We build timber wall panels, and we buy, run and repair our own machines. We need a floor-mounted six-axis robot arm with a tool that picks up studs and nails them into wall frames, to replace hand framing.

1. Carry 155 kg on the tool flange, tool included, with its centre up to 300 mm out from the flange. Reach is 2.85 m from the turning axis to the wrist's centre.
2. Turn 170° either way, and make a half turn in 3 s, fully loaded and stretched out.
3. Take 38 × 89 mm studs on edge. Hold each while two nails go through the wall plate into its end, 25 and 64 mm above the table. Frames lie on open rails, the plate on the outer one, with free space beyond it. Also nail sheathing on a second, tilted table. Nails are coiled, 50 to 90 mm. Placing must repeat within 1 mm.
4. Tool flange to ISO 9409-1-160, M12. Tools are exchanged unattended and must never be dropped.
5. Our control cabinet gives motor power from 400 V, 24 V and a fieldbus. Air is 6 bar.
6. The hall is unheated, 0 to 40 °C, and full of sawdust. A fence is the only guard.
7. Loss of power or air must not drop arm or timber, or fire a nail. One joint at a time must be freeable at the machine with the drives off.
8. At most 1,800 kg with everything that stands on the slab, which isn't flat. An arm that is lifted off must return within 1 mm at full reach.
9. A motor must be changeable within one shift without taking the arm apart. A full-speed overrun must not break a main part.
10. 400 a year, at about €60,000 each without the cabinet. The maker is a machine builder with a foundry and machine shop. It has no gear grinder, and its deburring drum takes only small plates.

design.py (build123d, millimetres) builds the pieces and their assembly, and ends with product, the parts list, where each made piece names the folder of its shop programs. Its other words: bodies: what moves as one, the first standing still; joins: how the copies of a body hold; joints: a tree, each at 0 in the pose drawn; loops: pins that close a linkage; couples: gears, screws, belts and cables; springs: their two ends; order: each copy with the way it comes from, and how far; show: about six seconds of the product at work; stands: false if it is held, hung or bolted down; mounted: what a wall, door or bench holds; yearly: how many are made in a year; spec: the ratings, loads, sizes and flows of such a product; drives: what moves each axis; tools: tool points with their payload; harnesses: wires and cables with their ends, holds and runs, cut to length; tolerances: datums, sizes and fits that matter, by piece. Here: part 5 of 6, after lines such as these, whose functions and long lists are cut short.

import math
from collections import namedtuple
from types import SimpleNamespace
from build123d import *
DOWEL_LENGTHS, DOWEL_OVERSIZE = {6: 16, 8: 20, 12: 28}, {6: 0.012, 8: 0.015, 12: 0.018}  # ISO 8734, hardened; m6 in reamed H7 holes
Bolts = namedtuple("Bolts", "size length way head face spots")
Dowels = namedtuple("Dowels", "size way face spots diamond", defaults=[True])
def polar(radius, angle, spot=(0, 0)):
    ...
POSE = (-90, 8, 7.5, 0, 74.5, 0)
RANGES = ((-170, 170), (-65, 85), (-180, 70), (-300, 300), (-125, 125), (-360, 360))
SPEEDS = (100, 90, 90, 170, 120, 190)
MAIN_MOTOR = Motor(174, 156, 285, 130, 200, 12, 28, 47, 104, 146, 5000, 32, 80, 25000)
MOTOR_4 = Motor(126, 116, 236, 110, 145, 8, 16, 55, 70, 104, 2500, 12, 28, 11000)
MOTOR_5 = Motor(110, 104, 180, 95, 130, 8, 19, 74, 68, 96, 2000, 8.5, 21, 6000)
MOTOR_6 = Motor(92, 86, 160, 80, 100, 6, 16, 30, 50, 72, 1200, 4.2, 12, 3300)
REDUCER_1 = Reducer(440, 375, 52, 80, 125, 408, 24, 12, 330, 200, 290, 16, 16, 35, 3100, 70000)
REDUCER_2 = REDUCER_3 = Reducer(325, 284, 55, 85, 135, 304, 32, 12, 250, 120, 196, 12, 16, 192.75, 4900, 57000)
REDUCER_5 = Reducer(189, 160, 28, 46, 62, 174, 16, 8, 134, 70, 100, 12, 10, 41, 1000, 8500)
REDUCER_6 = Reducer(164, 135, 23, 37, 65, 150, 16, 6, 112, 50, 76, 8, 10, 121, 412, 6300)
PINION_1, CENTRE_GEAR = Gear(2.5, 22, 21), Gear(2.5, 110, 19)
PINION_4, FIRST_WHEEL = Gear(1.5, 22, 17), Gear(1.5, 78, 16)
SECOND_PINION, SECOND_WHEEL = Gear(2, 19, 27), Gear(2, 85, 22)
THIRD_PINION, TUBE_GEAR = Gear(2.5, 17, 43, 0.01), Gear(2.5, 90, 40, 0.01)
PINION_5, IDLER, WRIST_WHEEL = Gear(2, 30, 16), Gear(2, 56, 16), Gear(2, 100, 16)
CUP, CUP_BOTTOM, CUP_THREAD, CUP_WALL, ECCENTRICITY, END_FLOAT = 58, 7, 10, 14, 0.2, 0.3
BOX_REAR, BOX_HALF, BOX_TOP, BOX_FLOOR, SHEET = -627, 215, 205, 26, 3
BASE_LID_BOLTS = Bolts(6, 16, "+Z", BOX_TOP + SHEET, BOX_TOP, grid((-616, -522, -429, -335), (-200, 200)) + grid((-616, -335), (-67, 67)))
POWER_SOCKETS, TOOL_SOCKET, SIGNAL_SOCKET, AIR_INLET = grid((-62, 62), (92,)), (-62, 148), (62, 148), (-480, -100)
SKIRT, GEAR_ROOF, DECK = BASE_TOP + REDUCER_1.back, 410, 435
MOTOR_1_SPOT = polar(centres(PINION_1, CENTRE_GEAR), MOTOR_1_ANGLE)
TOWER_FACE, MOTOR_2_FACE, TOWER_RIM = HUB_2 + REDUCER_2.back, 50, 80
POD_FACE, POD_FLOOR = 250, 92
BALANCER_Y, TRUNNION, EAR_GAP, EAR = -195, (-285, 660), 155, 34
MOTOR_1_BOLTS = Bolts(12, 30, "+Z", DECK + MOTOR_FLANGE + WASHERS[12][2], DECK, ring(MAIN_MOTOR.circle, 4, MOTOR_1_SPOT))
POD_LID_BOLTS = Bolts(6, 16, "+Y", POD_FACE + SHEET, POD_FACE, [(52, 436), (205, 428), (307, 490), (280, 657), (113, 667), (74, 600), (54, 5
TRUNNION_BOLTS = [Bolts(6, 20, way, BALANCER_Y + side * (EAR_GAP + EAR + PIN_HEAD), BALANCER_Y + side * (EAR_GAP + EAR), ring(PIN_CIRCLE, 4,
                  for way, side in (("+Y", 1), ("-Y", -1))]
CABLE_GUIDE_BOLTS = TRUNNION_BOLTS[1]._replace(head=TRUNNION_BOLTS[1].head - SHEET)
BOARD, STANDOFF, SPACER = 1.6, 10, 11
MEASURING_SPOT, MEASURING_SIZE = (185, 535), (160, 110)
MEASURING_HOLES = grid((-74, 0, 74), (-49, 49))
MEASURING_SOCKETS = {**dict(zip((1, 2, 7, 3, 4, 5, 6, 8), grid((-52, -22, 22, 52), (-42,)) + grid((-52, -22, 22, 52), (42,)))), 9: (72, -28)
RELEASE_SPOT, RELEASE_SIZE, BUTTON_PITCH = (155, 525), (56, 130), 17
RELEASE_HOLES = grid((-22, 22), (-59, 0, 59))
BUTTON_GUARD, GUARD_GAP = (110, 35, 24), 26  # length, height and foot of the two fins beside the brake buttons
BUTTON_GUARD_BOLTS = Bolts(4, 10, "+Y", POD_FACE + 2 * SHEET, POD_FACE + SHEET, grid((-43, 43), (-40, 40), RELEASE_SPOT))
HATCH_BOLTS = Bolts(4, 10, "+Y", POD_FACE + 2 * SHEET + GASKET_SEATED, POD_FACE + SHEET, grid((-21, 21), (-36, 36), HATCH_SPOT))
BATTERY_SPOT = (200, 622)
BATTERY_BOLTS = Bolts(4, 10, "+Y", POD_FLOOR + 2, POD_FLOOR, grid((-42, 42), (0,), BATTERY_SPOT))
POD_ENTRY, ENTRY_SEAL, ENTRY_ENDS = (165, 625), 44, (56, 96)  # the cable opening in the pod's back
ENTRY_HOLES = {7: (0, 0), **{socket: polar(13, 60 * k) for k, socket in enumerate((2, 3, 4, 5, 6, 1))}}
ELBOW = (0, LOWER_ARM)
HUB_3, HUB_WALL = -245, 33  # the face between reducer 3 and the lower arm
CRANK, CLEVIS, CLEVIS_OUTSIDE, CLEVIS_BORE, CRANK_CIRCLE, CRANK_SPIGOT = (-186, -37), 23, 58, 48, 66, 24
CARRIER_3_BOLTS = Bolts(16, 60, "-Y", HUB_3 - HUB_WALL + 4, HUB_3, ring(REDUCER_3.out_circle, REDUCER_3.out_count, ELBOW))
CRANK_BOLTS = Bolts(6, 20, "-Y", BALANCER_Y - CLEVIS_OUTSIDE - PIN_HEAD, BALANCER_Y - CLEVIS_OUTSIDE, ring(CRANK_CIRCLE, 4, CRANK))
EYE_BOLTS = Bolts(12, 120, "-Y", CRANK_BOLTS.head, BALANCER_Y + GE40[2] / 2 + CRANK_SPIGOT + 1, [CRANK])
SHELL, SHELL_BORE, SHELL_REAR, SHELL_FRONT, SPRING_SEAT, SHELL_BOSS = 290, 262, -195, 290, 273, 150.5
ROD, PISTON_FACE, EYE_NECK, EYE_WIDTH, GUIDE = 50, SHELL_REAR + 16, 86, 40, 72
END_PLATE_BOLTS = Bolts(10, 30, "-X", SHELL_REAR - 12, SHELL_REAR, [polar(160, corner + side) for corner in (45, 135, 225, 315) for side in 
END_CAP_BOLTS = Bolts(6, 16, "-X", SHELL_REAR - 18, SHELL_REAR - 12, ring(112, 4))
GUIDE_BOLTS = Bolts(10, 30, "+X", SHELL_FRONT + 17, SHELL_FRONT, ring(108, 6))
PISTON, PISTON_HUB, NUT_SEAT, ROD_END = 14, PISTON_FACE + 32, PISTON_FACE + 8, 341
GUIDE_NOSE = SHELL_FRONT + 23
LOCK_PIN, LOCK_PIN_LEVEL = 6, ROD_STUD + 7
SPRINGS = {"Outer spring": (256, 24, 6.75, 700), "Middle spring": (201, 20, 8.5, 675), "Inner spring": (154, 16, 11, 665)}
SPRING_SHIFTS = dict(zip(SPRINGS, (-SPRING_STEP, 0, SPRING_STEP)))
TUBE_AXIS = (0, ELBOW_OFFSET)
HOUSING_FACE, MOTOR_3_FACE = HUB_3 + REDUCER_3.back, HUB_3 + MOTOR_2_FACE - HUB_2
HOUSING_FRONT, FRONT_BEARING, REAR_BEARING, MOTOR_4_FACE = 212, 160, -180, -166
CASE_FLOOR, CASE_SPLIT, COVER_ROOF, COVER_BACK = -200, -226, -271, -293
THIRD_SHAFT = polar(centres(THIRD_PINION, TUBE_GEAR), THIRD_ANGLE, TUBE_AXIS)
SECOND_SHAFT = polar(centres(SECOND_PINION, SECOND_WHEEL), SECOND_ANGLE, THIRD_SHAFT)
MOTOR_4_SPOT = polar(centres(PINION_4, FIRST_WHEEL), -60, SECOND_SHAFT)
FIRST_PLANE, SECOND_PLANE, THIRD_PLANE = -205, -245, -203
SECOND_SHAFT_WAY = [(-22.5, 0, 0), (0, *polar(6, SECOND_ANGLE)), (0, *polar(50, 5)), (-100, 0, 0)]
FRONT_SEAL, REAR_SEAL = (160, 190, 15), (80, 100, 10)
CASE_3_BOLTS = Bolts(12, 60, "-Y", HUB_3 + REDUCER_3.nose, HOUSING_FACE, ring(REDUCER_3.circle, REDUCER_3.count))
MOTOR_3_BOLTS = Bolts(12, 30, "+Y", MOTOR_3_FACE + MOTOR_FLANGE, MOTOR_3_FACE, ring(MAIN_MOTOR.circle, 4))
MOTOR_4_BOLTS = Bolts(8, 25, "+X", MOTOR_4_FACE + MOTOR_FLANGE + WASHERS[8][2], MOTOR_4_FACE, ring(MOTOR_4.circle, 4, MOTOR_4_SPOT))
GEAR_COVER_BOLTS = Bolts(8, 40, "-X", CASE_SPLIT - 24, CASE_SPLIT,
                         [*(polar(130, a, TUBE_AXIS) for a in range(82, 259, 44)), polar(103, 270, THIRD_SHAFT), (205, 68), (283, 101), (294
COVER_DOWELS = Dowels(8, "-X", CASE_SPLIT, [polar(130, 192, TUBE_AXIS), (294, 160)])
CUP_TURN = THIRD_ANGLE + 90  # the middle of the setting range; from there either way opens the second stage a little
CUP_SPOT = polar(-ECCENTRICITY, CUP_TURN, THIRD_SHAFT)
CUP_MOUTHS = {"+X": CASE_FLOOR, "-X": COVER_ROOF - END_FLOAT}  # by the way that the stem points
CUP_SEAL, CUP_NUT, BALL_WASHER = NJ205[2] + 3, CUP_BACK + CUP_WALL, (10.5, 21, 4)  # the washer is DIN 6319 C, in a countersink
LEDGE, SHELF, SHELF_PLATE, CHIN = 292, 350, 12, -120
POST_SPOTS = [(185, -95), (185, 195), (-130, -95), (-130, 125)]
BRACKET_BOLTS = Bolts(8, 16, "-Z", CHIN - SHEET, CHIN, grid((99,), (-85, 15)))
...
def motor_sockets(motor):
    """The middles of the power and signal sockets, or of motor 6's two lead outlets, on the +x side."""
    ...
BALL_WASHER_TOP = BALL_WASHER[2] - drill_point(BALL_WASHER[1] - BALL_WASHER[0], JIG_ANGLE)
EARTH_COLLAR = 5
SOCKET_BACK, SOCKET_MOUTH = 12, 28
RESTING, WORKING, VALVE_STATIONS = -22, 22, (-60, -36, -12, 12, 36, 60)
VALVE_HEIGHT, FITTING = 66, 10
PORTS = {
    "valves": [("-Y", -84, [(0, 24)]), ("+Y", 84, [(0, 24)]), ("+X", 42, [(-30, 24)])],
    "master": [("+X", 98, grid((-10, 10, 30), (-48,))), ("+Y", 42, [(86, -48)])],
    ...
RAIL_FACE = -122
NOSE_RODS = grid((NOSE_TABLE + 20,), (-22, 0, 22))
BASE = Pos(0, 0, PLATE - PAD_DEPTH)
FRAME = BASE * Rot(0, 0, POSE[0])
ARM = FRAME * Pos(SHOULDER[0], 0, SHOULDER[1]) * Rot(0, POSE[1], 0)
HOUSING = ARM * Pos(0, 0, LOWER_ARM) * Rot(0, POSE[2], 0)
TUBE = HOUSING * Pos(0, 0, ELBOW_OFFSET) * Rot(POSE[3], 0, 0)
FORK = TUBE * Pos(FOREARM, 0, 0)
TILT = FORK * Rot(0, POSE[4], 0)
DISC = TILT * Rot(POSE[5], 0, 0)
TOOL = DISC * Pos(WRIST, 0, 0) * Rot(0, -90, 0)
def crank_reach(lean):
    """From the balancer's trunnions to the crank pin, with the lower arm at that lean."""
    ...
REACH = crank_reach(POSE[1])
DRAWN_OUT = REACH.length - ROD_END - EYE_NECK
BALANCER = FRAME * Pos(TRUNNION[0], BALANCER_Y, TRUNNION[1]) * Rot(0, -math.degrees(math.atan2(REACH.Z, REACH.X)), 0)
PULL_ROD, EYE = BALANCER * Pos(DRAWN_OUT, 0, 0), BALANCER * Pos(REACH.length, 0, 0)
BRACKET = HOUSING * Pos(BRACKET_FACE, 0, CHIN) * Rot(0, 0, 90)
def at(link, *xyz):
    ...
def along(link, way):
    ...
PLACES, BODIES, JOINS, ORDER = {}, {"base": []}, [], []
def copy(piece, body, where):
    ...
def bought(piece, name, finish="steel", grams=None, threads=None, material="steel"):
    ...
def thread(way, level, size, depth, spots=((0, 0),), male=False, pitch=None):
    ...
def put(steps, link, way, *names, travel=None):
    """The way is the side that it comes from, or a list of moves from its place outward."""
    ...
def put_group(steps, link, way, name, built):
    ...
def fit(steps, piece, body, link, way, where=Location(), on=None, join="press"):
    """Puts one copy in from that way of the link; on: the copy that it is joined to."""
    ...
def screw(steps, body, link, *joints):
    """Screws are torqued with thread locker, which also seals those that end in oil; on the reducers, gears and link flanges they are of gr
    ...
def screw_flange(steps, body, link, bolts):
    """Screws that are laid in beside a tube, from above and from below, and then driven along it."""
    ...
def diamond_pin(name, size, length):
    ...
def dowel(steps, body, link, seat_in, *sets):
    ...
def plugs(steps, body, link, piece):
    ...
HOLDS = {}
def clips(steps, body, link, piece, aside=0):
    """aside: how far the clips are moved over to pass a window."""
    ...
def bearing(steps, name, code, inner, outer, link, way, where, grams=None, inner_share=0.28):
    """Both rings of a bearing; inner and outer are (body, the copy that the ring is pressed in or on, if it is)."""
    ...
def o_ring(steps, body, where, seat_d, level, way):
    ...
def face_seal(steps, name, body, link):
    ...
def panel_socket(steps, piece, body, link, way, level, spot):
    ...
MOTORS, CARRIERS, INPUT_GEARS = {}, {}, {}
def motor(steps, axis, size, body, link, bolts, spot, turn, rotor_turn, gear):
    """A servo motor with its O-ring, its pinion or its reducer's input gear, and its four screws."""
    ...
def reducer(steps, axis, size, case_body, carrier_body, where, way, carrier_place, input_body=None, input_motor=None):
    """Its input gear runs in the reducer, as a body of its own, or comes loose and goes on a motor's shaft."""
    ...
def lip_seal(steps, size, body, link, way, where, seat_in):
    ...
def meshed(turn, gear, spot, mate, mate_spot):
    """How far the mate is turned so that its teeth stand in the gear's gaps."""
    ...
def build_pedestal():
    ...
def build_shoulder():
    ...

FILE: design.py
def build_balancer():
    unit, guide, rod, eye = [], [], [], []
    shell = fit(unit, "Balancer shell", "balancer", BALANCER, "+X")
    bought("Trunnion bush", "flanged bronze bush 40x44x21, PTFE-lined, maintenance-free", "bronze", 80, material="bronze")
    for way in ("+Y", "-Y"):
        fit(unit, "Trunnion bush", "balancer", BALANCER, way, place(way, sign(way) * SHELL_BOSS), shell)
    sleeve_name = fit(guide, "Rod guide", "balancer", BALANCER, "+X")
    bought("Guide bush", "wrapped plain bush 50x55x40, PTFE-lined, maintenance-free", "bronze", 130, material="bronze")
    for way, level in (("-X", 135), ("+X", GUIDE_NOSE - 50)):
        fit(guide, "Guide bush", "balancer", BALANCER, way, place("+X", level), sleeve_name)
    fit(guide, bought("Rod seal", "rod seal 50x60x10 NBR", "black rubber", 10, material="rubber NBR"), "balancer", BALANCER, "+X", place("-X", GUIDE_NOSE), sleeve_name)
    put_group(unit, BALANCER, "+X", "rod guide", guide)
    screw(unit, "balancer", BALANCER, GUIDE_BOLTS)
    for spring in SPRINGS:  # a press holds the piston down until the end plate is on, and a jack in the cap's hole while the eye is pinned
        fit(unit, spring, "pull rod", BALANCER, "-X", place("-X", SPRING_SEAT + SPRING_SHIFTS[spring]))
    fit(rod, "Pull rod", "pull rod", PULL_ROD, "-X")
    fit(rod, "Piston", "pull rod", PULL_ROD, "-X")
    fit(rod, bought("Piston nut", "ISO7040 M24", "zinc steel"), "pull rod", PULL_ROD, "-X", place("-X", NUT_SEAT))
    put_group(unit, BALANCER, "-X", "piston and rod", rod)
    eye_name = fit(eye, "Rod eye", "pull rod", EYE, "+X")
    bearing(eye, "Eye bearing", "spherical plain bearing GE40 UK-2RS, sealed, PTFE-lined", ("lower arm", None), ("pull rod", eye_name), EYE, "+Y", place("+Y", 0), 320, 0.5)
    put_group(unit, BALANCER, "+X", "rod eye", eye)
    bought("Lock pin", f"slotted spring pin {LOCK_PIN} x {EYE_WIDTH}, steel, ISO 8752", "blackened steel", 5.5)
    fit(unit, "Lock pin", "pull rod", EYE, "+Y", place("+Y", -EYE_WIDTH / 2, (LOCK_PIN_LEVEL - EYE_NECK, 0)), eye_name)
    fit(unit, "Balancer end plate", "balancer", BALANCER, "-X")
    screw(unit, "balancer", BALANCER, END_PLATE_BOLTS)
    fit(unit, "Balancer cap", "balancer", BALANCER, "-X")
    screw(unit, "balancer", BALANCER, END_CAP_BOLTS)
    put_group(ORDER, BALANCER, "-X", "balancer", unit)
    ORDER[-1]["aside"] = {"Eye sleeve-1": [7 * v for v in along(ARM, "+Y")]}
    for bolts in TRUNNION_BOLTS:
        fit(ORDER, "Trunnion pin", "frame", FRAME, bolts.way, place(bolts.way, bolts.face, TRUNNION))
    fit(ORDER, "Cable guide", "frame", FRAME, "-Y")
    screw(ORDER, "frame", FRAME, TRUNNION_BOLTS[0], CABLE_GUIDE_BOLTS)
    fit(ORDER, "Crank pin", "lower arm", ARM, "-Y", place("-Y", CRANK_BOLTS.face, CRANK))
    screw(ORDER, "lower arm", ARM, CRANK_BOLTS, EYE_BOLTS)


BALL_BEARING, ROLLER_BEARING = ("Bearing 6304", "ball bearing 6304", 145), ("Roller bearing", "cylindrical roller bearing NJ205", 140)


def eccentric_cup(steps, out):
    where = HOUSING * place(out, CUP_MOUTHS[out], CUP_SPOT, CUP_TURN)
    built = []
    fit(built, "Eccentric cup", "housing", where, "-Z")
    o_ring(built, "housing", where, CUP, CUP_SEAL, "+Z")
    put_group(steps, where, "-Z", "front cup" if sign(out) > 0 else "rear cup", built)
    fit(steps, bought("Ball washer", "spherical washer DIN 6319 C 10.5", "blackened steel", 5), "housing", where, "+Z", Pos(0, 0, CUP_NUT))
    fit(steps, bought("Cup nut", f"ISO4032 M{CUP_THREAD}", "zinc steel"), "housing", where, "+Z", Pos(0, 0, CUP_NUT + BALL_WASHER_TOP))


def build_upper_arm():
    steps = []
    casting = fit(steps, "Arm housing", "housing", HOUSING, "+Y")
    gear = reducer(steps, 3, REDUCER_3, "housing", "lower arm", HOUSING * place("+Y", HUB_3), "-Z", ARM * place("+Y", HUB_3, ELBOW), input_motor=MAIN_MOTOR)
    screw(steps, "housing", HOUSING, CASE_3_BOLTS)
    plugs(steps, "housing", HOUSING, "housing")
    motor(steps, 3, MAIN_MOTOR, "housing", HOUSING, MOTOR_3_BOLTS, (0, 0), 0, 0, gear)

    bearing(steps, "Front bearing", "taper roller bearing 32928", ("forearm", "Tube shaft-1"), ("housing", casting), TUBE, "+X", place("+X", FRONT_BEARING), 2500)
    lip_seal(steps, FRONT_SEAL, "housing", TUBE, "+X", place("-X", HOUSING_FRONT - 1), casting)
    fit(steps, "Tube shaft", "forearm", TUBE, "+X")
    bearing(steps, "Rear bearing", "taper roller bearing 32926", ("forearm", "Tube shaft-1"), ("housing", casting), TUBE, "-X", place("+X", REAR_BEARING), 2400)
    # The nut draws the rear cone along its light fit to set the pair's preload, and is held by thread locker.
    fit(steps, bought("Tube nut", "lock nut KM26 M130x2", grams=1250, threads=thread("-Z", 0, 130, 21, pitch=2)), "forearm", TUBE, "-X", place("-X", REAR_BEARING))

    third = meshed(POSE[3], TUBE_GEAR, TUBE_AXIS, THIRD_PINION, THIRD_SHAFT)
    second = meshed(third, SECOND_WHEEL, THIRD_SHAFT, SECOND_PINION, SECOND_SHAFT)
    layshafts = (("Second shaft", "First wheel", FIRST_PLANE, 25, SECOND_SHAFT, second, BALL_BEARING), ("Third shaft", "Second wheel", SECOND_PLANE, 30, THIRD_SHAFT, third, ROLLER_BEARING))
    eccentric_cup(steps, "+X")
    on_bench = {}
    for (piece, its_wheel, level, seat_d, spot, turn, (name, code, grams)), way in zip(layshafts, ("-Z", "+Z")):
        built, body, where = [], piece.lower(), HOUSING * place("-X", CASE_FLOOR, spot, turn)
        shaft = fit(built, piece, body, where, "+Z")
        fit(built, bought(f"Key {KEY_LENGTHS[seat_d]}", f"parallel key DIN 6885 A 8x7x{KEY_LENGTHS[seat_d]}", grams=0.4 * KEY_LENGTHS[seat_d]), body, where, "+X", Pos(seat_d / 2 - KEY_SEAT, 0, CASE_FLOOR - level))
        fit(built, its_wheel, body, where, way, Pos(0, 0, CASE_FLOOR - level), shaft)
        for end, face in (("+X", CASE_FLOOR), ("-X", COVER_ROOF)):  # each is pressed on by its inner ring, with the shaft's other end on the anvil
            bearing(built, name, code, (body, shaft), ("housing", None), HOUSING, end, place(end, face, spot), grams)
        on_bench[body] = built
    front_ring, rear_ring = (step["put"].pop() for step in on_bench["third shaft"][-2:])  # the roller bearings come apart: their outer rings slide on with the rollers
    put(steps, HOUSING, "-X", front_ring)
    dowel(steps, "forearm", TUBE, "Tube shaft-1", TUBE_GEAR_DOWELS)
    built, where = [], TUBE * place("-X", THIRD_PLANE)
    fit(built, "Tube gear", "forearm", where, "+Z")
    face_seal(built, "Tube gear seal", "forearm", where)
    put_group(steps, TUBE, "-X", "tube gear", built)
    screw(steps, "forearm", TUBE, TUBE_GEAR_BOLTS)
    for body, way in (("third shaft", "-X"), ("second shaft", SECOND_SHAFT_WAY)):
        put_group(steps, HOUSING, way, body, on_bench[body])
    put(steps, HOUSING, "-X", rear_ring)
    dowel(steps, "housing", HOUSING, casting, COVER_DOWELS)
    cover = []
    lid = fit(cover, "Gear cover", "housing", HOUSING, "-X")
    lip_seal(cover, REAR_SEAL, "housing", HOUSING, "+X", place("+X", COVER_ROOF - REAR_SEAL[2], TUBE_AXIS), lid)
    eccentric_cup(cover, "-X")
    face_seal(cover, "Gear cover seal", "housing", HOUSING)
    put_group(steps, HOUSING, "-X", "gear cover", cover)
    screw(steps, "housing", HOUSING, GEAR_COVER_BOLTS)
    plugs(steps, "housing", HOUSING, "gear cover")
    motor(steps, 4, MOTOR_4, "housing", HOUSING, MOTOR_4_BOLTS, MOTOR_4_SPOT, 90, meshed(second, FIRST_WHEEL, SECOND_SHAFT, PINION_4, MOTOR_4_SPOT), "Axis 4 pinion")
    fit(steps, "Elbow bracket", "housing", BRACKET, "-Z")
    fit(steps, "Cable arm", "housing", HOUSING, "-Z", Pos(0, CABLE_ARM_FACE, CHIN) * Rot(0, 0, 180))
    screw(steps, "housing", HOUSING, BRACKET_BOLTS, CABLE_ARM_BOLTS)
    panel_socket(steps, "Round socket", "housing", BRACKET, "-Y", 0, BRACKET_SOCKET)
    fit(steps, "Gland plate", "housing", BRACKET, "-Y")
    screw(steps, "housing", BRACKET, GLAND_PLATE_BOLTS)
    put_group(ORDER, ARM, "+Y", "upper arm", steps)
    screw(ORDER, "lower arm", ARM, CARRIER_3_BOLTS)


def build_wrist():
    steps, tilt = [], []
    housing = fit(tilt, "Tilt housing", "tilt", TILT, "+X")
    gear = reducer(tilt, 6, REDUCER_6, "tilt", "flange", TILT * place("-X", CARRIER_6), "-Z", DISC * place("-X", CARRIER_6), input_motor=MOTOR_6)
    arm = fit(tilt, "Hose arm", "tilt", TILT, "+X")
    grommet = fit(tilt, bought("Grommet", "strain relief grommet 20 mm", "black rubber", 5, material="rubber NBR"), "tilt", TILT, "+X", place("+X", CASE_6_BOLTS.head + HOSE_ARM, HOSE_EYE), arm)
    HOLDS["tilt dress"] = {"by": grommet, "at": at(TILT, CASE_6_BOLTS.head + HOSE_ARM / 2, *HOSE_EYE), "along": along(TILT, "+X")}
    screw(tilt, "tilt", TILT, CASE_6_BOLTS._replace(spots=CASE_6_BOLTS.spots[1:-1]), HOSE_ARM_BOLTS)
    motor(tilt, 6, MOTOR_6, "tilt", TILT, MOTOR_6_BOLTS, (0, 0), 0, 0, gear)
    face_seal(tilt, "Tilt seal", "tilt", TILT)
    plugs(tilt, "tilt", TILT, "tilt")
    fit(tilt, "Motor cap", "tilt", TILT, "-X")
    screw(tilt, "tilt", TILT, MOTOR_CAP_BOLTS)
    for piece in ("Flange hub", "Tool flange"):
        fit(tilt, piece, "flange", DISC, "+X")
    for spot in FLANGE_DOWELS:
        fit(tilt, diamond_pin("Flange dowel", *FLANGE_DOWEL[:2]), "flange", DISC, "+X", place("-X", FLANGE_BOLTS.head, spot, 90), "Flange hub-1")
    screw(tilt, "flange", DISC, FLANGE_BOLTS)
    bearing(tilt, "Support bearing", "ball bearing 61814-2RS", ("forearm", "Wrist journal-1"), ("tilt", housing), TILT, "+Y", place("-Y", TILT_HALF), 140)

    fork = fit(steps, "Wrist fork", "forearm", FORK, "+X")
    put_group(steps, FORK, "+X", "tilt unit", tilt)
    fit(steps, "Wrist journal", "forearm", FORK, "+Y")
    screw(steps, "forearm", FORK, JOURNAL_BOLTS)
    built = []
    drum = fit(built, "Cable drum", "tilt", TILT, "+Y")
    fit(built, "Drum gasket", "tilt", TILT, "-Y", on=drum, join="glue")
    o_ring(built, "tilt", TILT * place("+Y", 0), JOURNAL_BORE, DRUM_SEAL, "-Z")
    put_group(steps, TILT, "+Y", "cable drum", built)
    screw(steps, "tilt", TILT, DRUM_BOLTS)
    guide = fit(steps, "Loop guide", "forearm", FORK, "+Y")
    screw(steps, "forearm", FORK, LOOP_GUIDE_BOLTS)
    for tie, (x, side) in GUIDE_TIES.items():
        HOLDS[tie] = {"tie": guide, "at": at(FORK, x, LOOP_LEVEL, side * sum(LOOP_SLOT) / 2), "along": along(FORK, (side, 0, 0)), "row": along(FORK, "+Y")}
    where = TILT * Rot(0, -DRUM_TIE, 0)
    HOLDS["drum"] = {"tie": drum, "at": at(where, (DRUM / 2 + LOOP_ROOM) / 2, LOOP_LEVEL, 0), "along": along(where, "-Z"), "row": along(where, "+Y")}
    where = FORK * place("-Y", -TILT_HALF)
    reducer(steps, 5, REDUCER_5, "forearm", "tilt", where, "+Z", TILT * place("-Y", -TILT_HALF), "wrist wheel")
    screw(steps, "forearm", FORK, CASE_5_BOLTS)
    screw(steps, "tilt", TILT, CARRIER_5_BOLTS)
    fit(steps, "Wrist wheel", "wrist wheel", FORK, "-Y", place("-Y", GEAR_PLANE), INPUT_GEARS[5])  # it goes on warm and shrinks tight
    last = (0, WRIST_WHEEL, (0, 0))
    for k, spot in enumerate(IDLER_SPOTS, 1):
        last, built = (meshed(*last, IDLER, spot), IDLER, spot), []
        fit(steps, "Idler pin", "forearm", FORK, "-Y", place("-Y", GEAR_FLOOR, spot), fork)
        idler = fit(built, "Idler", f"idler {k}", FORK, "-Y", place("-Y", GEAR_PLANE, spot, last[0]))
        bearing(built, "Bearing 6204", "ball bearing 6204, clearance C3", ("forearm", None), (f"idler {k}", idler), FORK, "+Y", place("-Y", GEAR_PLANE, spot), 106)
        fit(built, bought("Circlip", "bore circlip DIN 472 47 x 1.75, groove 49.5 x 1.85", "blackened steel", 6.5), f"idler {k}", FORK, "+Y", place("+Y", GEAR_PLANE, spot), idler, "snap")
        put_group(steps, FORK, "-Y", f"idler {k}", built)
    motor(steps, 5, MOTOR_5, "forearm", FORK, MOTOR_5_BOLTS, MOTOR_5_SPOT, 0, meshed(*last, PINION_5, MOTOR_5_SPOT), "Axis 5 pinion")
    cover = []
    fit(cover, "Wrist gear cover", "forearm", FORK, "-Y")
    face_seal(cover, "Wrist cover seal", "forearm", FORK)
    put_group(steps, FORK, "-Y", "wrist cover", cover)
    screw(steps, "forearm", FORK, WRIST_COVER_BOLTS)
    plugs(steps, "forearm", FORK, "wrist cover")
    clips(steps, "forearm", FORK, "fork top")
    dowel(steps, "forearm", FORK, fork, Dowels(8, "-X", FORK_BACK, WRIST_DOWELS))
    fit(steps, "Extender", "forearm", TUBE, "-X")
    screw_flange(steps, "forearm", TUBE, EXTENDER_BOLTS)
    dowel(ORDER, "forearm", TUBE, "Tube shaft-1", TUBE_DOWELS)
    put_group(ORDER, TUBE, "+X", "wrist", steps)
    screw_flange(ORDER, "forearm", TUBE, TUBE_BOLTS)


MEASURING = FRAME * place("+Y", POD_FLOOR + STANDOFF, MEASURING_SPOT)
RELEASE = FRAME * place("+Y", POD_FACE - SPACER - BOARD, RELEASE_SPOT)


def build_electrics():
    bought("Standoff", "hexagon standoff M3x10 male-female", "brass", 2, thread("+Z", 0, 3, 6, male=True) + thread("+Z", STANDOFF, 3, 6), "brass")
    put(ORDER, MEASURING, "+Z", *[copy("Standoff", "frame", MEASURING * Pos(*spot, -STANDOFF)) for spot in MEASURING_HOLES])
    bought("Entry seal", "split sealing insert 44 mm for seven cables", "black rubber", 70, material="rubber NBR")
    seal = fit(ORDER, "Entry seal", "frame", FRAME, "+X", Pos(0, *POD_ENTRY), "Frame-1")
    for socket, spot in ENTRY_HOLES.items():
        HOLDS[f"entry {socket}"] = {"by": seal, "at": at(FRAME * Pos(0, *POD_ENTRY), sum(ENTRY_ENDS) / 2, *spot), "along": along(FRAME, "-X")}
    fit(ORDER, "Measuring board", "frame", MEASURING, "+Z")
    screw(ORDER, "frame", MEASURING, Bolts(3, 6, "+Z", BOARD, 0, MEASURING_HOLES))
    fit(ORDER, bought("Battery", "lithium primary backup battery 3.6 V 17 Ah with fuse, in holder", "#203a70 plastic", 130, material="ABS"), "frame", FRAME, "+Y", place("+Y", POD_FLOOR, BATTERY_SPOT))
    screw(ORDER, "frame", FRAME, BATTERY_BOLTS)
    # The harnesses are drawn in with their clips on them, and these are screwed down before the shelf and motor 1 stand in the way.
    clips(ORDER, "base", BASE, "base")
    clips(ORDER, "frame", FRAME, "frame")
    clips(ORDER, "lower arm", ARM, "lower arm", aside=15)
    clips(ORDER, "housing", HOUSING, "housing")
    clips(ORDER, "forearm", FORK, "fork", aside=24)
    motor(ORDER, 1, MAIN_MOTOR, "frame", FRAME, MOTOR_1_BOLTS, MOTOR_1_SPOT, 0, meshed(0, CENTRE_GEAR, (0, 0), PINION_1, MOTOR_1_SPOT), "Axis 1 pinion")


def close_covers():
    lid = []
    sheet = fit(lid, "Board lid", "frame", FRAME, "+Y")
    fit(lid, "Button membrane", "frame", FRAME, "+Y", on=sheet, join="glue")
    bought("Spacer", "hexagon standoff M3x11 female", "brass", 2, thread("+Z", SPACER, 3, SPACER), "brass")
    put(lid, RELEASE, "-Z", *[copy("Spacer", "frame", RELEASE * Pos(*spot, BOARD)) for spot in RELEASE_HOLES])
    screw(lid, "frame", FRAME, Bolts(3, 8, "+Y", POD_FACE + SHEET, POD_FACE, release_spots()))
    for turn in (90, -90):
        fit(lid, "Button guard", "frame", FRAME, "+Y", place("-Y", BUTTON_GUARD_BOLTS.face, RELEASE_SPOT, turn) * Pos(0, GUARD_GAP, 0))
    for piece in ("Hatch gasket", "Hatch"):
        fit(lid, piece, "frame", FRAME, "+Y")
    screw(lid, "frame", FRAME, BUTTON_GUARD_BOLTS, HATCH_BOLTS)
    fit(lid, "Brake release board", "frame", RELEASE, "-Z")
    screw(lid, "frame", RELEASE, Bolts(3, 6, "-Z", 0, BOARD, RELEASE_HOLES))
    fit(ORDER, "Board gasket", "frame", FRAME, "+Y")
    put_group(ORDER, FRAME, "+Y", "board lid", lid)
    screw(ORDER, "frame", FRAME, POD_LID_BOLTS)
    lid = []
    fit(lid, "Base lid", "base", BASE, "+Z")
    panel_socket(lid, "Air inlet", "base", BASE, "+Z", BOX_TOP + SHEET, AIR_INLET)
    fit(ORDER, "Lid gasket", "base", BASE, "+Z")
    put_group(ORDER, BASE, "+Z", "base lid", lid)
    screw(ORDER, "base", BASE, BASE_LID_BOLTS)
    fit(ORDER, bought("Tube grommet", "split lip grommet 68 mm for a 16 mm bundle", "black rubber", 25, material="rubber NBR"), "forearm", TUBE, "-X", place("-X", COVER_BACK - 2), "Tube gear-1")
    fit(ORDER, "Wrist gasket", "forearm", FORK, "+Y")
    fit(ORDER, "Wrist cable cover", "forearm", FORK, "+Y")
    screw(ORDER, "forearm", FORK, CABLE_COVER_BOLTS)
    for side in (TUBE, TUBE * Rot(180, 0, 0)):
        fit(ORDER, "Window gasket", "forearm", side, "+Y")
        fit(ORDER, "Window cover", "forearm", side, "+Y")
        screw(ORDER, "forearm", side, WINDOW_BOLTS)


def valve_terminal(steps, body, link, way, level, spot):
    bought("Valve terminal", "valve terminal 24 V 6 W with six spring-return 5/2 valves and bus node", "#b9b4a4 plastic", 1400, material="aluminium")
    fit(steps, "Valve terminal", body, link, way, place(way, level, spot))
    screw(steps, body, link, valve_bolts(way, level, spot))


def build_shelf():
    put(ORDER, HOUSING, "+Z", *[copy("Shelf post", "housing", HOUSING * Pos(*spot, LEDGE)) for spot in POST_SPOTS])
    fit(ORDER, "Valve shelf", "housing", HOUSING, "+Z")
    screw(ORDER, "housing", HOUSING, SHELF_BOLTS)
    valve_terminal(ORDER, "housing", HOUSING, "+Z", SHELF + SHELF_PLATE, VALVE_SPOT)
    clips(ORDER, "housing", HOUSING, "shelf")
    HOLDS["shelf in"]["after"] = HOLDS["shelf in"]["by"]


JAWS = [TOOL * Pos(STUD_LINE, y, JAW_TOP) * Rot(0, 0, turn) * Pos(JAW_GAP / 2, 0, 0) for y in GRIPPER_YS for turn in (0, 180)]
NAILER_PLACES = {body: TOOL * Pos(STUD_LINE, *spot) for body, spot in zip(("lift", "feed"), NAILERS)}

def build_tool():
    fit(ORDER, diamond_pin("Dowel 12", 12, DOWEL_LENGTHS[12]), "flange", TOOL, "-Z", place("-Z", DOWEL_LENGTHS[12] / 2, TOOL_DOWEL, 90), "Tool flange-1")
    fit(ORDER, "Tool adapter", "flange", TOOL, "-Z")
    screw(ORDER, "flange", TOOL, ADAPTER_BOLTS)
    dowel(ORDER, "flange", TOOL, "Tool adapter-1", MASTER_DOWELS)
    changer = "pneumatic ball-lock tool changer 160, held locked by its spring when vented, with lock sensors, air and signal modules"
    put(ORDER, TOOL, "-Z", copy(bought("Changer master", changer, "black paint", 2900, thread("-Y", DOCK_FACE, DOCK_BOLTS.size, 10, DOCK_BOLTS.spots), "aluminium"), "flange", TOOL),
        copy(bought("Changer tool side", changer, "black paint", 2000, thread("-Z", CAGE_TOP, 10, 24, COUPLER_BOLTS.spots), "aluminium"), "flange", TOOL))
    screw(ORDER, "flange", TOOL, MASTER_BOLTS)
    valve = "cam-operated 3/2 air valve, normally closed, with return spring and flange seal"
    put(ORDER, TOOL, "-Y", copy(bought("Dock valve", valve, "black paint", 85, material="aluminium"), "flange", TOOL), copy(bought("Dock plunger", valve, grams=15), "dock plunger", TOOL))
    screw(ORDER, "flange", TOOL, DOCK_BOLTS)
    dowel(ORDER, "flange", TOOL, "Changer tool side-1", COUPLER_DOWELS)
    top = fit(ORDER, "Top plate", "flange", TOOL, "-Z")
    screw(ORDER, "flange", TOOL, COUPLER_BOLTS)
    dowel(ORDER, "flange", TOOL, top, FRONT_DOWELS, BACK_DOWELS)
    clips(ORDER, "flange", TOOL, "adapter")
    fit(ORDER, "Lift guard", "flange", TOOL, "+X")
    screw(ORDER, "flange", TOOL, GUARD_BOLTS)
    fit(ORDER, "Back plate", "flange", TOOL, "-X")
    screw(ORDER, "flange", TOOL, BACK_BOLTS)
    valve_terminal(ORDER, "flange", TOOL, "+X", CAGE_BACK, TOOL_VALVE_SPOT)

    nailer = "pneumatic coil nailer for 50 to 90 mm nails, with contact safety, fired by pilot air"
    holder = thread("-Y", 0, 6, 16, HOLDER_BOLTS.spots)
    slides = (("lift", "nose", "electric ball screw slide 300 mm with 24 V 100 W servo motor and brake", LIFT_BOLTS, thread("+X", NOSE_TABLE, NOSE_BOLTS.size, 8.5, NOSE_BOLTS.spots), 4600, "-Y"),
              ("feed", "feed", "guided pneumatic cylinder 32 x 80 mm with position sensor", FEED_BOLTS, holder, 1600, "+Y"))
    for slide, body, unit, bolts, table, grams, way in slides:
        where, axis, built = NAILER_PLACES[slide], [], []
        put(axis, TOOL, way, copy(bought(f"{slide.title()} unit", unit, "aluminium", grams, thread("-X", CAGE_BACK, 6, 14, bolts.spots), "aluminium"), "flange", TOOL),
            copy(bought(f"{slide.title()} carriage", unit, "aluminium", 700, table, "aluminium"), slide, where))
        if body != slide:
            cylinder = "compact guided pneumatic cylinder 25 x 40 mm with position sensor"
            put(axis, where, "+X", copy(bought("Nose unit", cylinder, "aluminium", 750, material="aluminium"), slide, where),
                copy(bought("Nose carriage", cylinder, "aluminium", 400, holder, "aluminium"), body, where))
            screw(axis, slide, where, NOSE_BOLTS)
        fit(built, "Nailer holder", body, where, "-Y")
        put(built, where, "+Y", copy(bought("Nailer body", nailer, "#c4202a paint", 1900, thread("-Y", 0, 6, 15, NAILER_BOLTS.spots), "aluminium"), body, where),
            copy(bought("Nailer cap", nailer, "#565c66 paint", 500, material="aluminium"), body, where), copy(bought("Nailer grip", nailer, "#6b6e72 plastic", 70, material="PA6"), body, where),
            copy(bought("Nailer magazine", nailer, "black plastic", 1300, material="PA6"), body, where))
        screw(built, body, where, NAILER_BOLTS)
        put_group(axis, TOOL, "+X", f"{slide} nailer", built)
        screw(axis, body, where, HOLDER_BOLTS)
        put_group(ORDER, TOOL, way, f"{slide} axis", axis)
        screw(ORDER, "flange", TOOL, bolts)

    gripper = "long-stroke parallel gripper with two pneumatic cylinders 40 x 70 mm, pilot check valves and position sensor"
    for k, y in enumerate(GRIPPER_YS):
        where, built, pair = TOOL * Pos(0, y, 0), [], [(f"jaw {n + 1}", JAWS[n]) for n in (2 * k, 2 * k + 1)]
        bought("Gripper slide", gripper, "blackened steel", 350, thread("-Z", 0, 6, 14, JAW_BOLTS.spots))
        put(built, where, "-Z", copy(bought("Gripper", gripper, "#8d8f94 paint", 3000, thread("+Z", GRIPPER_BOLTS.face, 6, 14, GRIPPER_BOLTS.spots), "aluminium"), "flange", where),
            *[copy("Gripper slide", *jaw) for jaw in pair])
        for jaw in pair:
            fit(built, "Jaw", *jaw, "-Z")
            fit(built, "Jaw pad", *jaw, "-X")
            screw(built, *jaw, JAW_BOLTS, PAD_BOLTS)
        bridge = fit(built, "Gripper bridge", "flange", where, "+Z")
        dowel(built, "flange", where, bridge, *(dowels._replace(spots=[BRIDGE_DOWEL], diamond=False) for dowels in (FRONT_DOWELS, BACK_DOWELS)))
        screw(built, "flange", where, GRIPPER_BOLTS)
        put_group(ORDER, TOOL, "+X", f"gripper {k + 1}", built)
        screw(ORDER, "flange", TOOL, BACK_BOLTS._replace(spots=BRIDGE_SPOTS[2 * k:2 * k + 2]))

    front = []
    fit(front, "Front plate", "flange", TOOL, "+X")
    fit(front, bought("Bus module", "fieldbus input and output module 24 V 3 W", "grey plastic", 300, material="PA6"), "flange", TOOL, "+X")
    screw(front, "flange", TOOL, MODULE_BOLTS)
    box = []
    shell = fit(box, "Vented box", "flange", TOOL, "+X")
    for spot in BOX_BOLTS.spots:
        fit(box, bought("Insert M4", "INSERT M4x8", "brass"), "flange", TOOL, "-X", place("-X", BOX_BOLTS.face, spot), shell)  # pressed in hot
    put_group(front, TOOL, "+X", "vented box", box)
    screw(front, "flange", TOOL, BOX_BOLTS)
    put_group(ORDER, TOOL, "+X", "cage front", front)
    screw(ORDER, "flange", TOOL, FRONT_BOLTS._replace(spots=FRONT_BOLTS.spots + BRIDGE_SPOTS))


for stage in (build_pedestal, build_shoulder, build_balancer, build_upper_arm, build_wrist, build_electrics, build_shelf, build_tool, close_covers):
    stage()


# ---------------------------------------------------------------- motion

def joint(name, on, moves, link, way, spot=(0, 0, 0), kind="hinge", **more):
    return {"name": name, "type": kind, "on": on, "moves": moves, "at": at(link, *spot), "axis": along(link, way), **more}


def geared(follows, drive, gear, driver, pieces):
    return {"follows": follows, "drive": drive, "ratio": -driver.teeth / gear.teeth, "between": pieces}


def reduced(follows, axis, ratio):
    return {"follows": follows, "drive": f"axis {axis}", "ratio": ratio, "between": [INPUT_GEARS[axis], CARRIERS[axis]], "unit": True}


LINKS = ("base", "frame", "lower arm", "housing", "forearm", "tilt", "flange")
AXES = ((FRAME, "+Z", (0, 0, SKIRT)), (ARM, "+Y", (0, TOWER_FACE, 0)), (HOUSING, "+Y", (0, HOUSING_FACE, 0)), (TUBE, "+X", (0, 0, 0)), (TILT, "+Y", (0, 0, 0)), (DISC, "+X", (TILT_FACE, 0, 0)))
# The ranges are the controller's, which stops axis 2 at -40 degrees already while a tool is on the flange; the stop pin of axis 1 meets its lug 0.4 degrees beyond them, and the buffers of axes 2 and 3 theirs after the overrun.
JOINTS = [
    *(joint(f"axis {k + 1}", LINKS[k], LINKS[k + 1], *AXES[k], range=[end - POSE[k] for end in RANGES[k]]) for k in range(6)),
    *({"name": f"rotor {axis}", "type": "hinge", "on": m.body, "moves": f"rotor {axis}", "at": at(m.where, 0, 0, 0), "axis": m.axis} for axis, m in sorted(MOTORS.items())),
    joint("centre gear", "frame", "centre gear", FRAME, "+Z", (0, 0, SKIRT)),
    *(joint(name, "housing", name, HOUSING, "+X", (CASE_SPLIT, *spot)) for name, spot in (("second shaft", SECOND_SHAFT), ("third shaft", THIRD_SHAFT))),
    joint("wrist wheel", "forearm", "wrist wheel", FORK, "+Y", (0, GEAR_RIM, 0)),
    *(joint(f"idler {k}", "forearm", f"idler {k}", FORK, "+Y", (x, GEAR_PLANE, z)) for k, (x, z) in enumerate(IDLER_SPOTS, 1)),
    joint("balancer rock", "frame", "balancer", BALANCER, "+Y"),
    joint("balancer stroke", "balancer", "pull rod", BALANCER, "+X", (SPRING_SEAT, 0, 0), "slide", range=[-DRAWN_OUT, crank_reach(RANGES[1][1]).length - REACH.length + 1]),
    joint("lift", "flange", "lift", NAILER_PLACES["lift"], "+Z", (RAIL_FACE, 0, 0), "slide", range=LIFT_STROKE),
    joint("nose", "lift", "nose", NAILER_PLACES["lift"], "+Y", (NOSE_RODS[1][0], NOSE_BODY[0], 0), "slide", range=NOSE_STROKE),
    joint("feed", "flange", "feed", NAILER_PLACES["feed"], "+Y", (RAIL_FACE, 0, 0), "slide", range=FEED_STROKE),
    *(joint(f"jaw {k}", "flange", f"jaw {k}", where, "-X", kind="slide", range=[0, JAW_STROKE]) for k, where in enumerate(JAWS, 1)),
    joint("dock plunger", "flange", "dock plunger", TOOL, "+Y", point("Y", DOCK_BACK, DOCK_SPOT), "slide", range=[0, DOCK_STROKE], holds_by="load"),
]
COUPLES = [
    reduced("centre gear", 1, REDUCER_1.ratio),
    geared("rotor 1", "centre gear", PINION_1, CENTRE_GEAR, ["Axis 1 pinion-1", "Reducer 1 input gear-1"]),
    reduced("rotor 2", 2, REDUCER_2.ratio),
    reduced("rotor 3", 3, -REDUCER_3.ratio),
    geared("third shaft", "axis 4", THIRD_PINION, TUBE_GEAR, ["Third shaft-1", "Tube gear-1"]),
    geared("second shaft", "third shaft", SECOND_PINION, SECOND_WHEEL, ["Second shaft-1", "Second wheel-1"]),
    geared("rotor 4", "second shaft", PINION_4, FIRST_WHEEL, ["Axis 4 pinion-1", "First wheel-1"]),
    reduced("wrist wheel", 5, REDUCER_5.ratio),
    geared("idler 1", "wrist wheel", IDLER, WRIST_WHEEL, ["Idler-1", "Wrist wheel-1"]),
    geared("idler 2", "idler 1", IDLER, IDLER, ["Idler-2", "Idler-1"]),
    geared("rotor 5", "idler 2", PINION_5, IDLER, ["Axis 5 pinion-1", "Idler-2"]),
    reduced("rotor 6", 6, REDUCER_6.ratio),
]
# Rated and peak torque at each axis: the lesser of what the motor gives through its gearing and what the reducer bears.
# The balancer's help on axis 2 is not in these figures.
TORQUES = ((3100, 7800), (4900, 12250), (4900, 12250), (930, 2150), (930, 2300), (410, 1030))
DRIVES = [
    *({"joint": f"axis {axis}", "by": [m.stator, m.rotor], "rated": TORQUES[axis - 1][0], "peak": TORQUES[axis - 1][1], "speed": SPEEDS[axis - 1], "brake": True}
      for axis, m in sorted(MOTORS.items())),
    {"joint": "lift", "by": ["Lift unit-1", "Lift carriage-1"], "rated": 340, "peak": 900, "speed": 250, "brake": True},
    {"joint": "nose", "by": ["Nose unit-1", "Nose carriage-1"], "rated": 200, "peak": 225, "speed": 300},
    {"joint": "feed", "by": ["Feed unit-1", "Feed carriage-1"], "rated": 430, "peak": 480, "speed": 400},
    *({"joint": f"jaw {k + 1}", "by": [f"Gripper-{k // 2 + 1}", f"Gripper slide-{k + 1}"], "rated": 680, "peak": 750, "speed": 200} for k in range(4)),
]


def move(seconds, turn, lean, elbow, spin=0, roll=0, tilt=None):
    angles = (turn, lean, elbow, roll, -lean - elbow if tilt is None else tilt, spin)
    return {"move": {f"axis {k}": angle for k, angle in enumerate(angles, 1)}, "seconds": seconds}


def stroke(seconds, **slides):
    return {"move": slides, "seconds": seconds}


def grip(gap):
    return {"move": {f"jaw {k}": (JAW_GAP - gap) / 2 for k in range(1, 5)}, "seconds": 0.5}


def end_nail(height):
    return [stroke(0.4, lift=STUD_TOP - STUD[1] + height - NAILERS[0][1]), stroke(0.25, nose=NOSE_STROKE[1]), stroke(0.25, nose=0)]


SHOW = [move(1.2, 0, 24, -4), grip(STUD[0]), move(0.9, -10, -8, -8), move(1.6, -80, 20, -8, spin=90), *(step for height in END_NAILS for step in end_nail(height)), stroke(0.7, lift=0), grip(JAW_GAP),
        move(0.8, -70, 0, -14, spin=90), move(2.6, 100, 8, -18, spin=90, roll=35, tilt=-50), stroke(0.3, feed=FEED_STROKE[1]), stroke(0.3, feed=0), move(1.8, 0, 0, 0)]


# ---------------------------------------------------------------- wiring
# The controller stands in a cabinet of its own, with the drives, the fuses of all supplies, the contactors and the stop button that cuts them.
# 400 V, 13 A a phase without end and 33 A for a second: power socket 2 to motors 1 and 2, power socket 1 to motors 3 to 6.
# Earth: a core to each motor, and a wire of its own to the stud in the base.
# 24 V, 3 A: the signal socket to the measuring board, on to the brake release board, and from there to the six brakes.
# In a power cut a 24 V battery feeds this socket's contacts 1, 3 and 4. Its plug has no contact 2, the brake line, which frees all six joints.
# 5 V, 0.4 A: the measuring board's step-down converter; each resolver has a driver and a converter of its own, and three twisted pairs.
# 3.6 V: while the robot is off, the battery pulses the resolvers and the board goes on counting turns.
# 24 V, 5 A and fieldbus: the tool socket to the elbow, both valve terminals, the input module and the lift's servo motor.
# The position sensors of both grippers, the nose slide and the feed end at the input module.
# Air, filtered, 6 bar: the inlet on the base to the shelf's valves, and through the tool changer to the nailers and the tool's valves,
# which work the grippers, the slides and the nailers' triggers. With the coils off the jaws are shut, both nailers drawn back and their triggers vented.
# The changer unlocks only when its valve's coil is on and the tool, in its stand, holds the dock valve open.
# Outlets without a hose are plugged. The arm's cables are torsion cables, clamped untwisted with every axis at zero.

FREE_LENGTHS = {
    "Arm": [230, 245, 955, 1025, 255, 270, 250, 270, 150, 130, 130, 150, 285, 1025, 260, 1160, 200, 470, 505, 355, 160, 905, 670, 1890, 140, 135, 224, 358, 468, 86, 90],
    "Motor 6 power": [125], "Motor 6 feedback": [145],
    "Shoulder": [230, 240, 215, 935, 460, 560, 325, 180], "Resolver 1": [455, 180], "Resolver 2": [380, 155], "Brake release": [220], "Battery": [120],
    "Shop air": [715], "Air": [200, 1020, 1105, 190, 1040, 106],
    "Dress pack": [465, 510, 520, 560, 195, 1180, 590, 930, 410, 374, 374, 365, 265],
    "Elbow bus": [995], "Tool bus": [405], "Module bus": [270], "Lift bus": [795], "Tool air": [595], "Lift nailer air": [570], "Feed nailer air": [305],
    "Gripper 1 shut": [230], "Gripper 1 open": [245], "Gripper 2 shut": [420], "Gripper 2 open": [455], "Feed back": [220], "Feed out": [210],
    "Lift trigger": [585], "Feed trigger": [410], "Nose back": [490], "Nose out": [545],
    "Gripper 1 sensor": [175], "Gripper 2 sensor": [245], "Feed sensor": [355], "Nose sensor": [700],
}
CLIPPED = HOLDS["fork inside"]["by"]
PHASES = (("U", "brown"), ("V", "black"), ("W", "grey"), ("PE", "green-yellow"))
CORE_COLOURS = ("white", "brown", "green", "yellow", "grey", "pink", "blue", "red", "black", "violet", "orange")
MOTOR_AMPS, BRAKE_AMPS = (13, 13, 13, 6, 5, 3), (0.6, 0.6, 0.6, 0.45, 0.4, 0.3)
M23_POWER_PINS = (1, 2, 6, 3)  # U, V, W and PE on the 5 + PE power insert, whose third place is the leading earth contact, bonded to the shell
M23_CONTACT = {"amps": 8, "mm2": 1.5}
SUPPLY_NETS = ("+24V", "BRAKE", "GND", "GND", "TX_P", "TX_N", "RX_P", "RX_N")
RELEASE_NETS = ("+24V", "BRAKE", "GND", "GND", *(f"BRAKE{axis}" for axis in range(1, 7)))


def feedback_nets(axis):
    """Five pairs, and last the screen's drain wire."""
    return (*(f"{winding}{axis}_{side}" for winding in ("EXC", "SIN", "COS") for side in "PN"), f"PTC{axis}", "GND", f"BRAKE{axis}", "GND", "GND")


def end(on, by, link, way, level, spot=(0, 0), **more):
    return {"on": on, "by": by, "at": at(link, *point(way, level, spot)), "out": along(link, way), **more}


def port(on, by, link, unit, side, k=0, **more):
    way, level, spots = PORTS[unit][side]
    return end(on, by, link, way, level + sign(way) * FITTING, spots[k], **more)


def panel_end(socket, by, spot, amps=16, mm2=4):
    return end("Connector plate-1", by, BASE, "+X", BOX_REAR - SHEET + SOCKET_BACK, spot, drawn=socket, amps=amps, mm2=mm2, fitted_in_place=True, keyed="coding pins")


WRIST_PLUGS = {"m": "Mini-Fit 2x2", "r": "Micro-Fit 2x6"}


def motor_end(axis, socket, **more):
    m = MOTORS[axis]
    x, y, z = motor_sockets(m.size)[socket]
    by = ("M23 6", "M12 12")[socket] if axis < 5 else WRIST_PLUGS["mr"[socket]] if axis == 5 else "lead"
    return end(m.case, by, m.where, "+X", x, (y, z), row=along(m.where, "+Z"), keyed="numbered sleeves", **more)


def drum_end(plug, way, **more):
    return end("Cable drum-1", WRIST_PLUGS[plug[0]], TILT, way, 0, (PLUG_X, PLUG_LEVELS[plug]), row=along(TILT, "+X"), **more)


def board_end(number, board="Measuring board-1"):
    return {"board": board, "ref": f"J{number}", "keyed": "numbered sleeves"}


def cores(nets, amps):
    return [[net, str(pin), str(pin), CORE_COLOURS[pin - 1], amps.get(pin, 0.05)] for pin, net in enumerate(nets, 1)]


def power_cable(axis, first_pin):
    size, d = ("4", 11.2) if axis < 4 else ("1.5", 8.5) if axis == 4 else ("0.75", 6.8) if axis == 5 else ("0.5", LOOP_CABLE)
    pins = M23_POWER_PINS if axis < 5 else (1, 2, 3, 4)
    return {"kind": f"4x{size} screened torsion robot cable 600 V black", "d": d, "from": "power", "to": f"m{axis}",
            "cores": [[net if net == "PE" else f"{net}{axis}", str(first_pin + k), str(pins[k]), colour, 0 if net == "PE" else MOTOR_AMPS[axis - 1]] for k, (net, colour) in enumerate(PHASES)]}


def feedback_cable(axis):
    return {"kind": "11x0.14 screened twisted-pair robot cable black", "d": 6.2, "from": f"j{axis}", "to": f"r{axis}",
            "cores": cores(feedback_nets(axis), {9: BRAKE_AMPS[axis - 1], 10: BRAKE_AMPS[axis - 1]})}


def bus_cable(colour, start="a", finish="b"):
    pairs = [["TOOL_24V", "1", "1", "white 1.5 mm2", 5], ["TOOL_0V", "2", "2", "brown 1.5 mm2", 5], ["CAN_H", "3", "3", "green", 0.05], ["CAN_L", "4", "4", "yellow", 0.05]]
    return {"kind": f"4x0.5 screened twisted-pair robot cable {colour}", "d": 7.2, "from": start, "to": finish, "cores": pairs}


def hose(d, start="a", finish="b"):
    return {"kind": f"blue PU hose {d}x{round(2 * d / 3)}", "d": d, "from": start, "to": finish}


def led(link, *points):
    return [at(link, *xyz) for xyz in points]


def harness(name, ends, holds, runs, cables=(), **more):
    """runs: two stations with the points between them, and last a cover if there is one."""
    laid = []
    for (start, points, finish, *cover), length in zip(runs, FREE_LENGTHS[name], strict=True):
        via = [start, length, *points, finish]
        laid.append({"via": via, "cover": cover[0]} if cover else via)
    return {"name": name, "ends": ends, "holds": {key: HOLDS[clip] for key, clip in holds.items()}, "runs": laid, "cables": list(cables), **more}


def lead(name, a, points, b, cable, **more):
    return harness(name, {"a": a, "b": b}, {}, [("a", points, "b")], [cable], **more)


def over_socket(number):
    """Above a socket of the measuring board."""
    x, y = MEASURING_SOCKETS[number]
    return led(MEASURING, (x * 0.8, y * 0.8, 85), (x, y, 50))


def to_socket(number, plug):
    """From the pod's sealing insert to a socket of the measuring board."""
    y, z = ENTRY_HOLES[number]
    return (f"entry {number}", led(FRAME, (ENTRY_ENDS[1] + 20, POD_ENTRY[0] + y, POD_ENTRY[1] + z)) + over_socket(number), plug)


def resolver_lead(axis, *points):
    entry = f"entry {axis}"
    return harness(f"Resolver {axis}", {f"r{axis}": motor_end(axis, 1), f"j{axis}": board_end(axis)}, {entry: entry},
                   [(f"r{axis}", led(FRAME, *points), entry), to_socket(axis, f"j{axis}")], [feedback_cable(axis)], after=CLIPPED)


def over_axis_5():
    """From the fork's clip along the loop guide's slot, through the rolling loop on to the drum, and in to the plugs."""
    slot, wound, loop = sum(LOOP_SLOT) / 2, (DRUM / 2 + LOOP_ROOM) / 2, -50

    def arc(radius, angles, centre=(0, 0)):
        return led(FORK, *(point("Y", LOOP_LEVEL, polar(radius, angle, centre)) for angle in angles))

    return [("fork", led(FORK, (-238, 25, 40), (-236, 70, 40), (-222, 118, 48), (-185, LOOP_LEVEL, slot - 2)), "slot", "bonded"),
            ("slot", led(FORK, (-60, LOOP_LEVEL, slot)) + arc(slot, range(90, -91, -20)), "loop", "bonded"),
            ("loop", arc((slot + wound) / 2, range(270, 89, -30), (loop, (wound - slot) / 2)) + arc(wound, range(90, -111, -20)), "drum", "bonded"),
            *(("drum", led(TILT, (0, LOOP_LEVEL, -45), (-18, level, -34)), plug) for plug, level in PLUG_LEVELS.items())]


ARM_AXES = (3, 4, 5, 6)
ARM_HARNESS = harness(
    "Arm",
    {"power": panel_end("Power socket-1", "heavy-duty 18", POWER_SOCKETS[0]), "tool": panel_end("Round socket-2", "M23 12", TOOL_SOCKET, **M23_CONTACT),
     "elbow": end("Elbow bracket-1", "M23 12", BRACKET, "+Y", SOCKET_BACK, BRACKET_SOCKET, drawn="Round socket-3", fitted_in_place=True, **M23_CONTACT),
     **{f"m{axis}": motor_end(axis, 0) for axis in ARM_AXES[:-1]}, **{f"r{axis}": motor_end(axis, 1) for axis in ARM_AXES[:-1]},
     **{plug: drum_end(plug, "-Z") for plug in PLUG_LEVELS}, **{f"j{axis}": board_end(axis) for axis in ARM_AXES}},
    {"base": "base main", "frame": "frame main", "pod": "frame pod", "signals": "frame signals", "low": "lower arm low", "high": "lower arm high",
     "top": "housing top", "side": "housing side", "rear": "housing rear", "fork": "fork inside", **{f"entry {axis}": f"entry {axis}" for axis in ARM_AXES},
     **{tie: tie for tie in (*GUIDE_TIES, "drum")}},
    [("power", [], "base", "ties"), ("tool", [], "base"),
     ("base", led(BASE, (-250, -21, 85), (-100, -20, 110), (-15, -15, 215)) + led(FRAME, (0, -12, 330), (0, -15, 440), (35, -80, 503)), "frame"),
     ("frame", led(FRAME, (140, -270, 500), (230, -365, 590)) + led(ARM, (-20, -365, -40), (-15, -305, 100), (-20, -295, 250)), "low"),
     *(to_socket(axis, f"j{axis}") for axis in ARM_AXES),
     *((f"entry {axis}", led(FRAME, (28, 148, 624), (20, 112, 622)), "pod") for axis in ARM_AXES),
     ("pod", led(FRAME, (34, 15, 608), (68, -40, 545), (108, -105, 496)), "signals", "ties"),
     ("signals", led(FRAME, (190, -260, 500), (280, -350, 600)) + led(ARM, (20, -350, -40), (20, -295, 100), (0, -290, 250)), "low"),
     ("low", [], "high", "ties"),
     ("high", led(ARM, (-20, -315, 900), (-10, -345, 1020), (0, -410, 1200)) + led(HOUSING, (10, -375, 270), (40, -230, 335), (46, -100, 327)), "top"),
     ("top", [], "side"),
     ("side", led(HOUSING, (150, 240, 295), (205, 260, 200), (240, 225, 80), (220, 200, 25)), "m3"),
     ("side", led(HOUSING, (150, 240, 295), (200, 265, 190), (225, 235, 50), (195, 200, -12)), "r3"),
     ("side", led(HOUSING, (130, 220, 315), (122, 275, 345), (70, 272, 352)), "m4"),
     ("side", led(HOUSING, (120, 215, 310), (85, 236, 316), (54, 220, 302)), "r4"),
     ("side", led(HOUSING, (150, 245, 295), (180, 290, 170), (165, 275, -20), (90, 230, -160), (25, 150, -205), (45, 80, -202)), "elbow"),
     ("side", led(HOUSING, (140, 250, 300), (150, 315, 210), (110, 310, 100), (0, 280, 55)), "rear", "ties"),
     ("rear", led(HOUSING, (-300, 262, 60), (-395, 190, 105), (-405, 80, 165), (-340, 8, 197)) + led(TUBE, (-260, 0, 0), (0, 0, 0), (500, 0, 0))
      + led(FORK, (-540, 5, 30), (-430, 8, 66), (-350, 10, 78)), "fork"),
     ("fork", led(FORK, (-235, 15, 42), (-222, 30, 8), (-250, 39, -9)), "m5"), ("fork", led(FORK, (-232, 12, 44), (-215, 28, 12), (-250, 39, -9)), "r5"),
     *over_axis_5()],
    [*(power_cable(axis, 4 * axis - 11) for axis in ARM_AXES), *map(feedback_cable, ARM_AXES), bus_cable("black", "tool", "elbow")], after=CLIPPED)

MOTOR_6_LEADS = [
    harness("Motor 6 power", {"a": motor_end(6, 0, pitch=2.6), "b": drum_end("m6", "+Z", mates="Arm.m6")}, {}, [("a", led(TILT, (-8, 80, 0), (-4, 112, 8), (-12, 130, 26)), "b", "twisted")],
            wires=[[net if net == "PE" else f"{net}6", f"a.{pin}", f"b.{pin}", f"0.5 mm2 {colour} 600 V flex", 0 if net == "PE" else MOTOR_AMPS[5]] for pin, (net, colour) in enumerate(PHASES, 1)], after="Loop guide-1"),
    harness("Motor 6 feedback", {"a": motor_end(6, 1, pitch=1.2), "b": drum_end("r6", "+Z", mates="Arm.r6")}, {}, [("a", led(TILT, (10, 80, 0), (10, 122, 10), (-8, 142, 28)), "b", "twisted")],
            wires=[[net, f"a.{pin}", f"b.{pin}", f"AWG26 {CORE_COLOURS[pin - 1]} PTFE", BRAKE_AMPS[5] if pin in (9, 10) else 0.05] for pin, net in enumerate(feedback_nets(6), 1)], after="Loop guide-1"),
]

SHOULDER_HARNESS = harness(
    "Shoulder",
    {"power": panel_end("Power socket-2", "heavy-duty 18", POWER_SOCKETS[1]), "signal": panel_end("Round socket-1", "M23 12", SIGNAL_SOCKET, **M23_CONTACT),
     "m1": motor_end(1, 0), "m2": motor_end(2, 0), "board": board_end(7),
     "earth": {"on": "Earth stud-1", "by": "ring M6", "at": at(PLACES["Earth stud"][0], 0, 0, EARTH_COLLAR), "out": along(BASE, "-X"), "row": along(BASE, "+Z")}},
    {"base": "base shoulder", "frame": "frame shoulder", "entry 7": "entry 7"},
    [("power", [], "base"), ("signal", [], "base"), ("power", [], "earth"),
     ("base", led(BASE, (-250, 30, 83), (-80, 25, 105), (15, 10, 215), (15, 5, 330)) + led(FRAME, (15, 5, 450), (25, -28, 560)), "frame"),
     ("frame", led(FRAME, (40, -12, 730), (95, 60, 790), (150, 135, 765), (135, 158, 708)), "m1"),
     ("frame", led(FRAME, (32, -12, 740), (40, 110, 830), (65, 260, 810), (115, 310, 775)), "m2"),
     ("frame", led(FRAME, (27, -12, 700), (24, 45, 700), (14, 110, 665), (24, 156, 634)), "entry 7"), to_socket(7, "board")],
    [power_cable(1, 1), power_cable(2, 5),
     {"kind": "8x0.34 screened twisted-pair robot cable black", "d": 6.8, "from": "signal", "to": "board", "cores": cores(SUPPLY_NETS, {1: 0.7, 2: 3, 3: 1.6, 4: 1.6})}],
    wires=[["PE", "power.18", "earth.1", "4 mm2 green-yellow"]], after=CLIPPED)

POD_LEADS = [
    resolver_lead(1, (105, 130, 715), (120, 190, 750), (70, 250, 715), (20, 235, 650), (22, 185, 618)),
    resolver_lead(2, (110, 310, 785), (45, 280, 710), (16, 235, 650), (24, 190, 628)),
    harness("Brake release", {"a": board_end(8), "b": board_end(1, "Brake release board-1")}, {}, [("a", led(FRAME, (245, 155, 500), (215, 175, 545), (160, 185, 530)), "b", "braid")],
            wires=[[net, f"a.{pin}", f"b.{pin}", f"AWG22 {CORE_COLOURS[pin - 1]}", 3 if net == "BRAKE" else 0.6] for pin, net in enumerate(RELEASE_NETS, 1)], after=CLIPPED),
    harness("Battery", {"a": board_end(9), "b": end("Battery-1", "lead", FRAME, "+Y", POD_FLOOR + 36, (BATTERY_SPOT[0] + 24, BATTERY_SPOT[1]), row=along(FRAME, "+X"), pitch=3)}, {},
            [("a", led(FRAME, (245, 160, 590)), "b", "twisted")], wires=[["VBAT", "a.1", "b.1", "AWG24 red", 0.01], ["GND", "a.2", "b.2", "AWG24 black", 0.01]], after=CLIPPED),
]

SHELF_VALVES, TOOL_VALVES = PLACES["Valve terminal"]
AIR_SUPPLY = [
    lead("Shop air", end("Air inlet-1", "fitting", BASE, "+Z", BOX_TOP + SHEET + SOCKET_MOUTH, AIR_INLET), led(BASE, (-510, -110, 345), (-630, -140, 365), (-730, -165, 230)),
         {"by": "open", "at": at(BASE, -770, -175, -30), "out": along(BASE, "+Z")}, hose(12)),
    harness("Air", {"a": end("Air inlet-1", "fitting", BASE, "-Z", BOX_TOP + SHEET - SOCKET_BACK, AIR_INLET), "b": port("Valve terminal-1", "fitting", SHELF_VALVES, "valves", 0)},
            {"base": "base air", "frame": "frame air", "low": "lower arm air low", "high": "lower arm air high", "shelf": "shelf in"},
            [("a", led(BASE, (-490, -95, 140), (-470, -75, 88)), "base"),
             ("base", led(BASE, (-250, -62, 80), (-80, -45, 100), (10, -25, 215)) + led(FRAME, (0, 15, 330), (-20, -10, 440), (5, -100, 492)), "frame"),
             ("frame", led(FRAME, (100, -295, 495), (200, -395, 590)) + led(ARM, (-20, -395, -40), (20, -320, 100), (20, -305, 250)), "low"),
             ("low", [], "high"),
             ("high", led(ARM, (20, -320, 900), (35, -345, 1020), (30, -395, 1190)) + led(HOUSING, (-20, -350, 290), (-40, -220, 368)), "shelf"),
             ("shelf", [], "b")], [hose(12)], after=CLIPPED),
]

# Unlock, lock, the tool's valves, and the nailers, whose passage forks in the changer and whose valve vents them at a stop
NAILER_HOSE = 10
OUTLETS, PACK_HOSES = [(row, VALVE_STATIONS[k]) for k, row in ((0, WORKING), (0, RESTING), (2, RESTING), (5, WORKING))], (6, 6, 6, NAILER_HOSE)
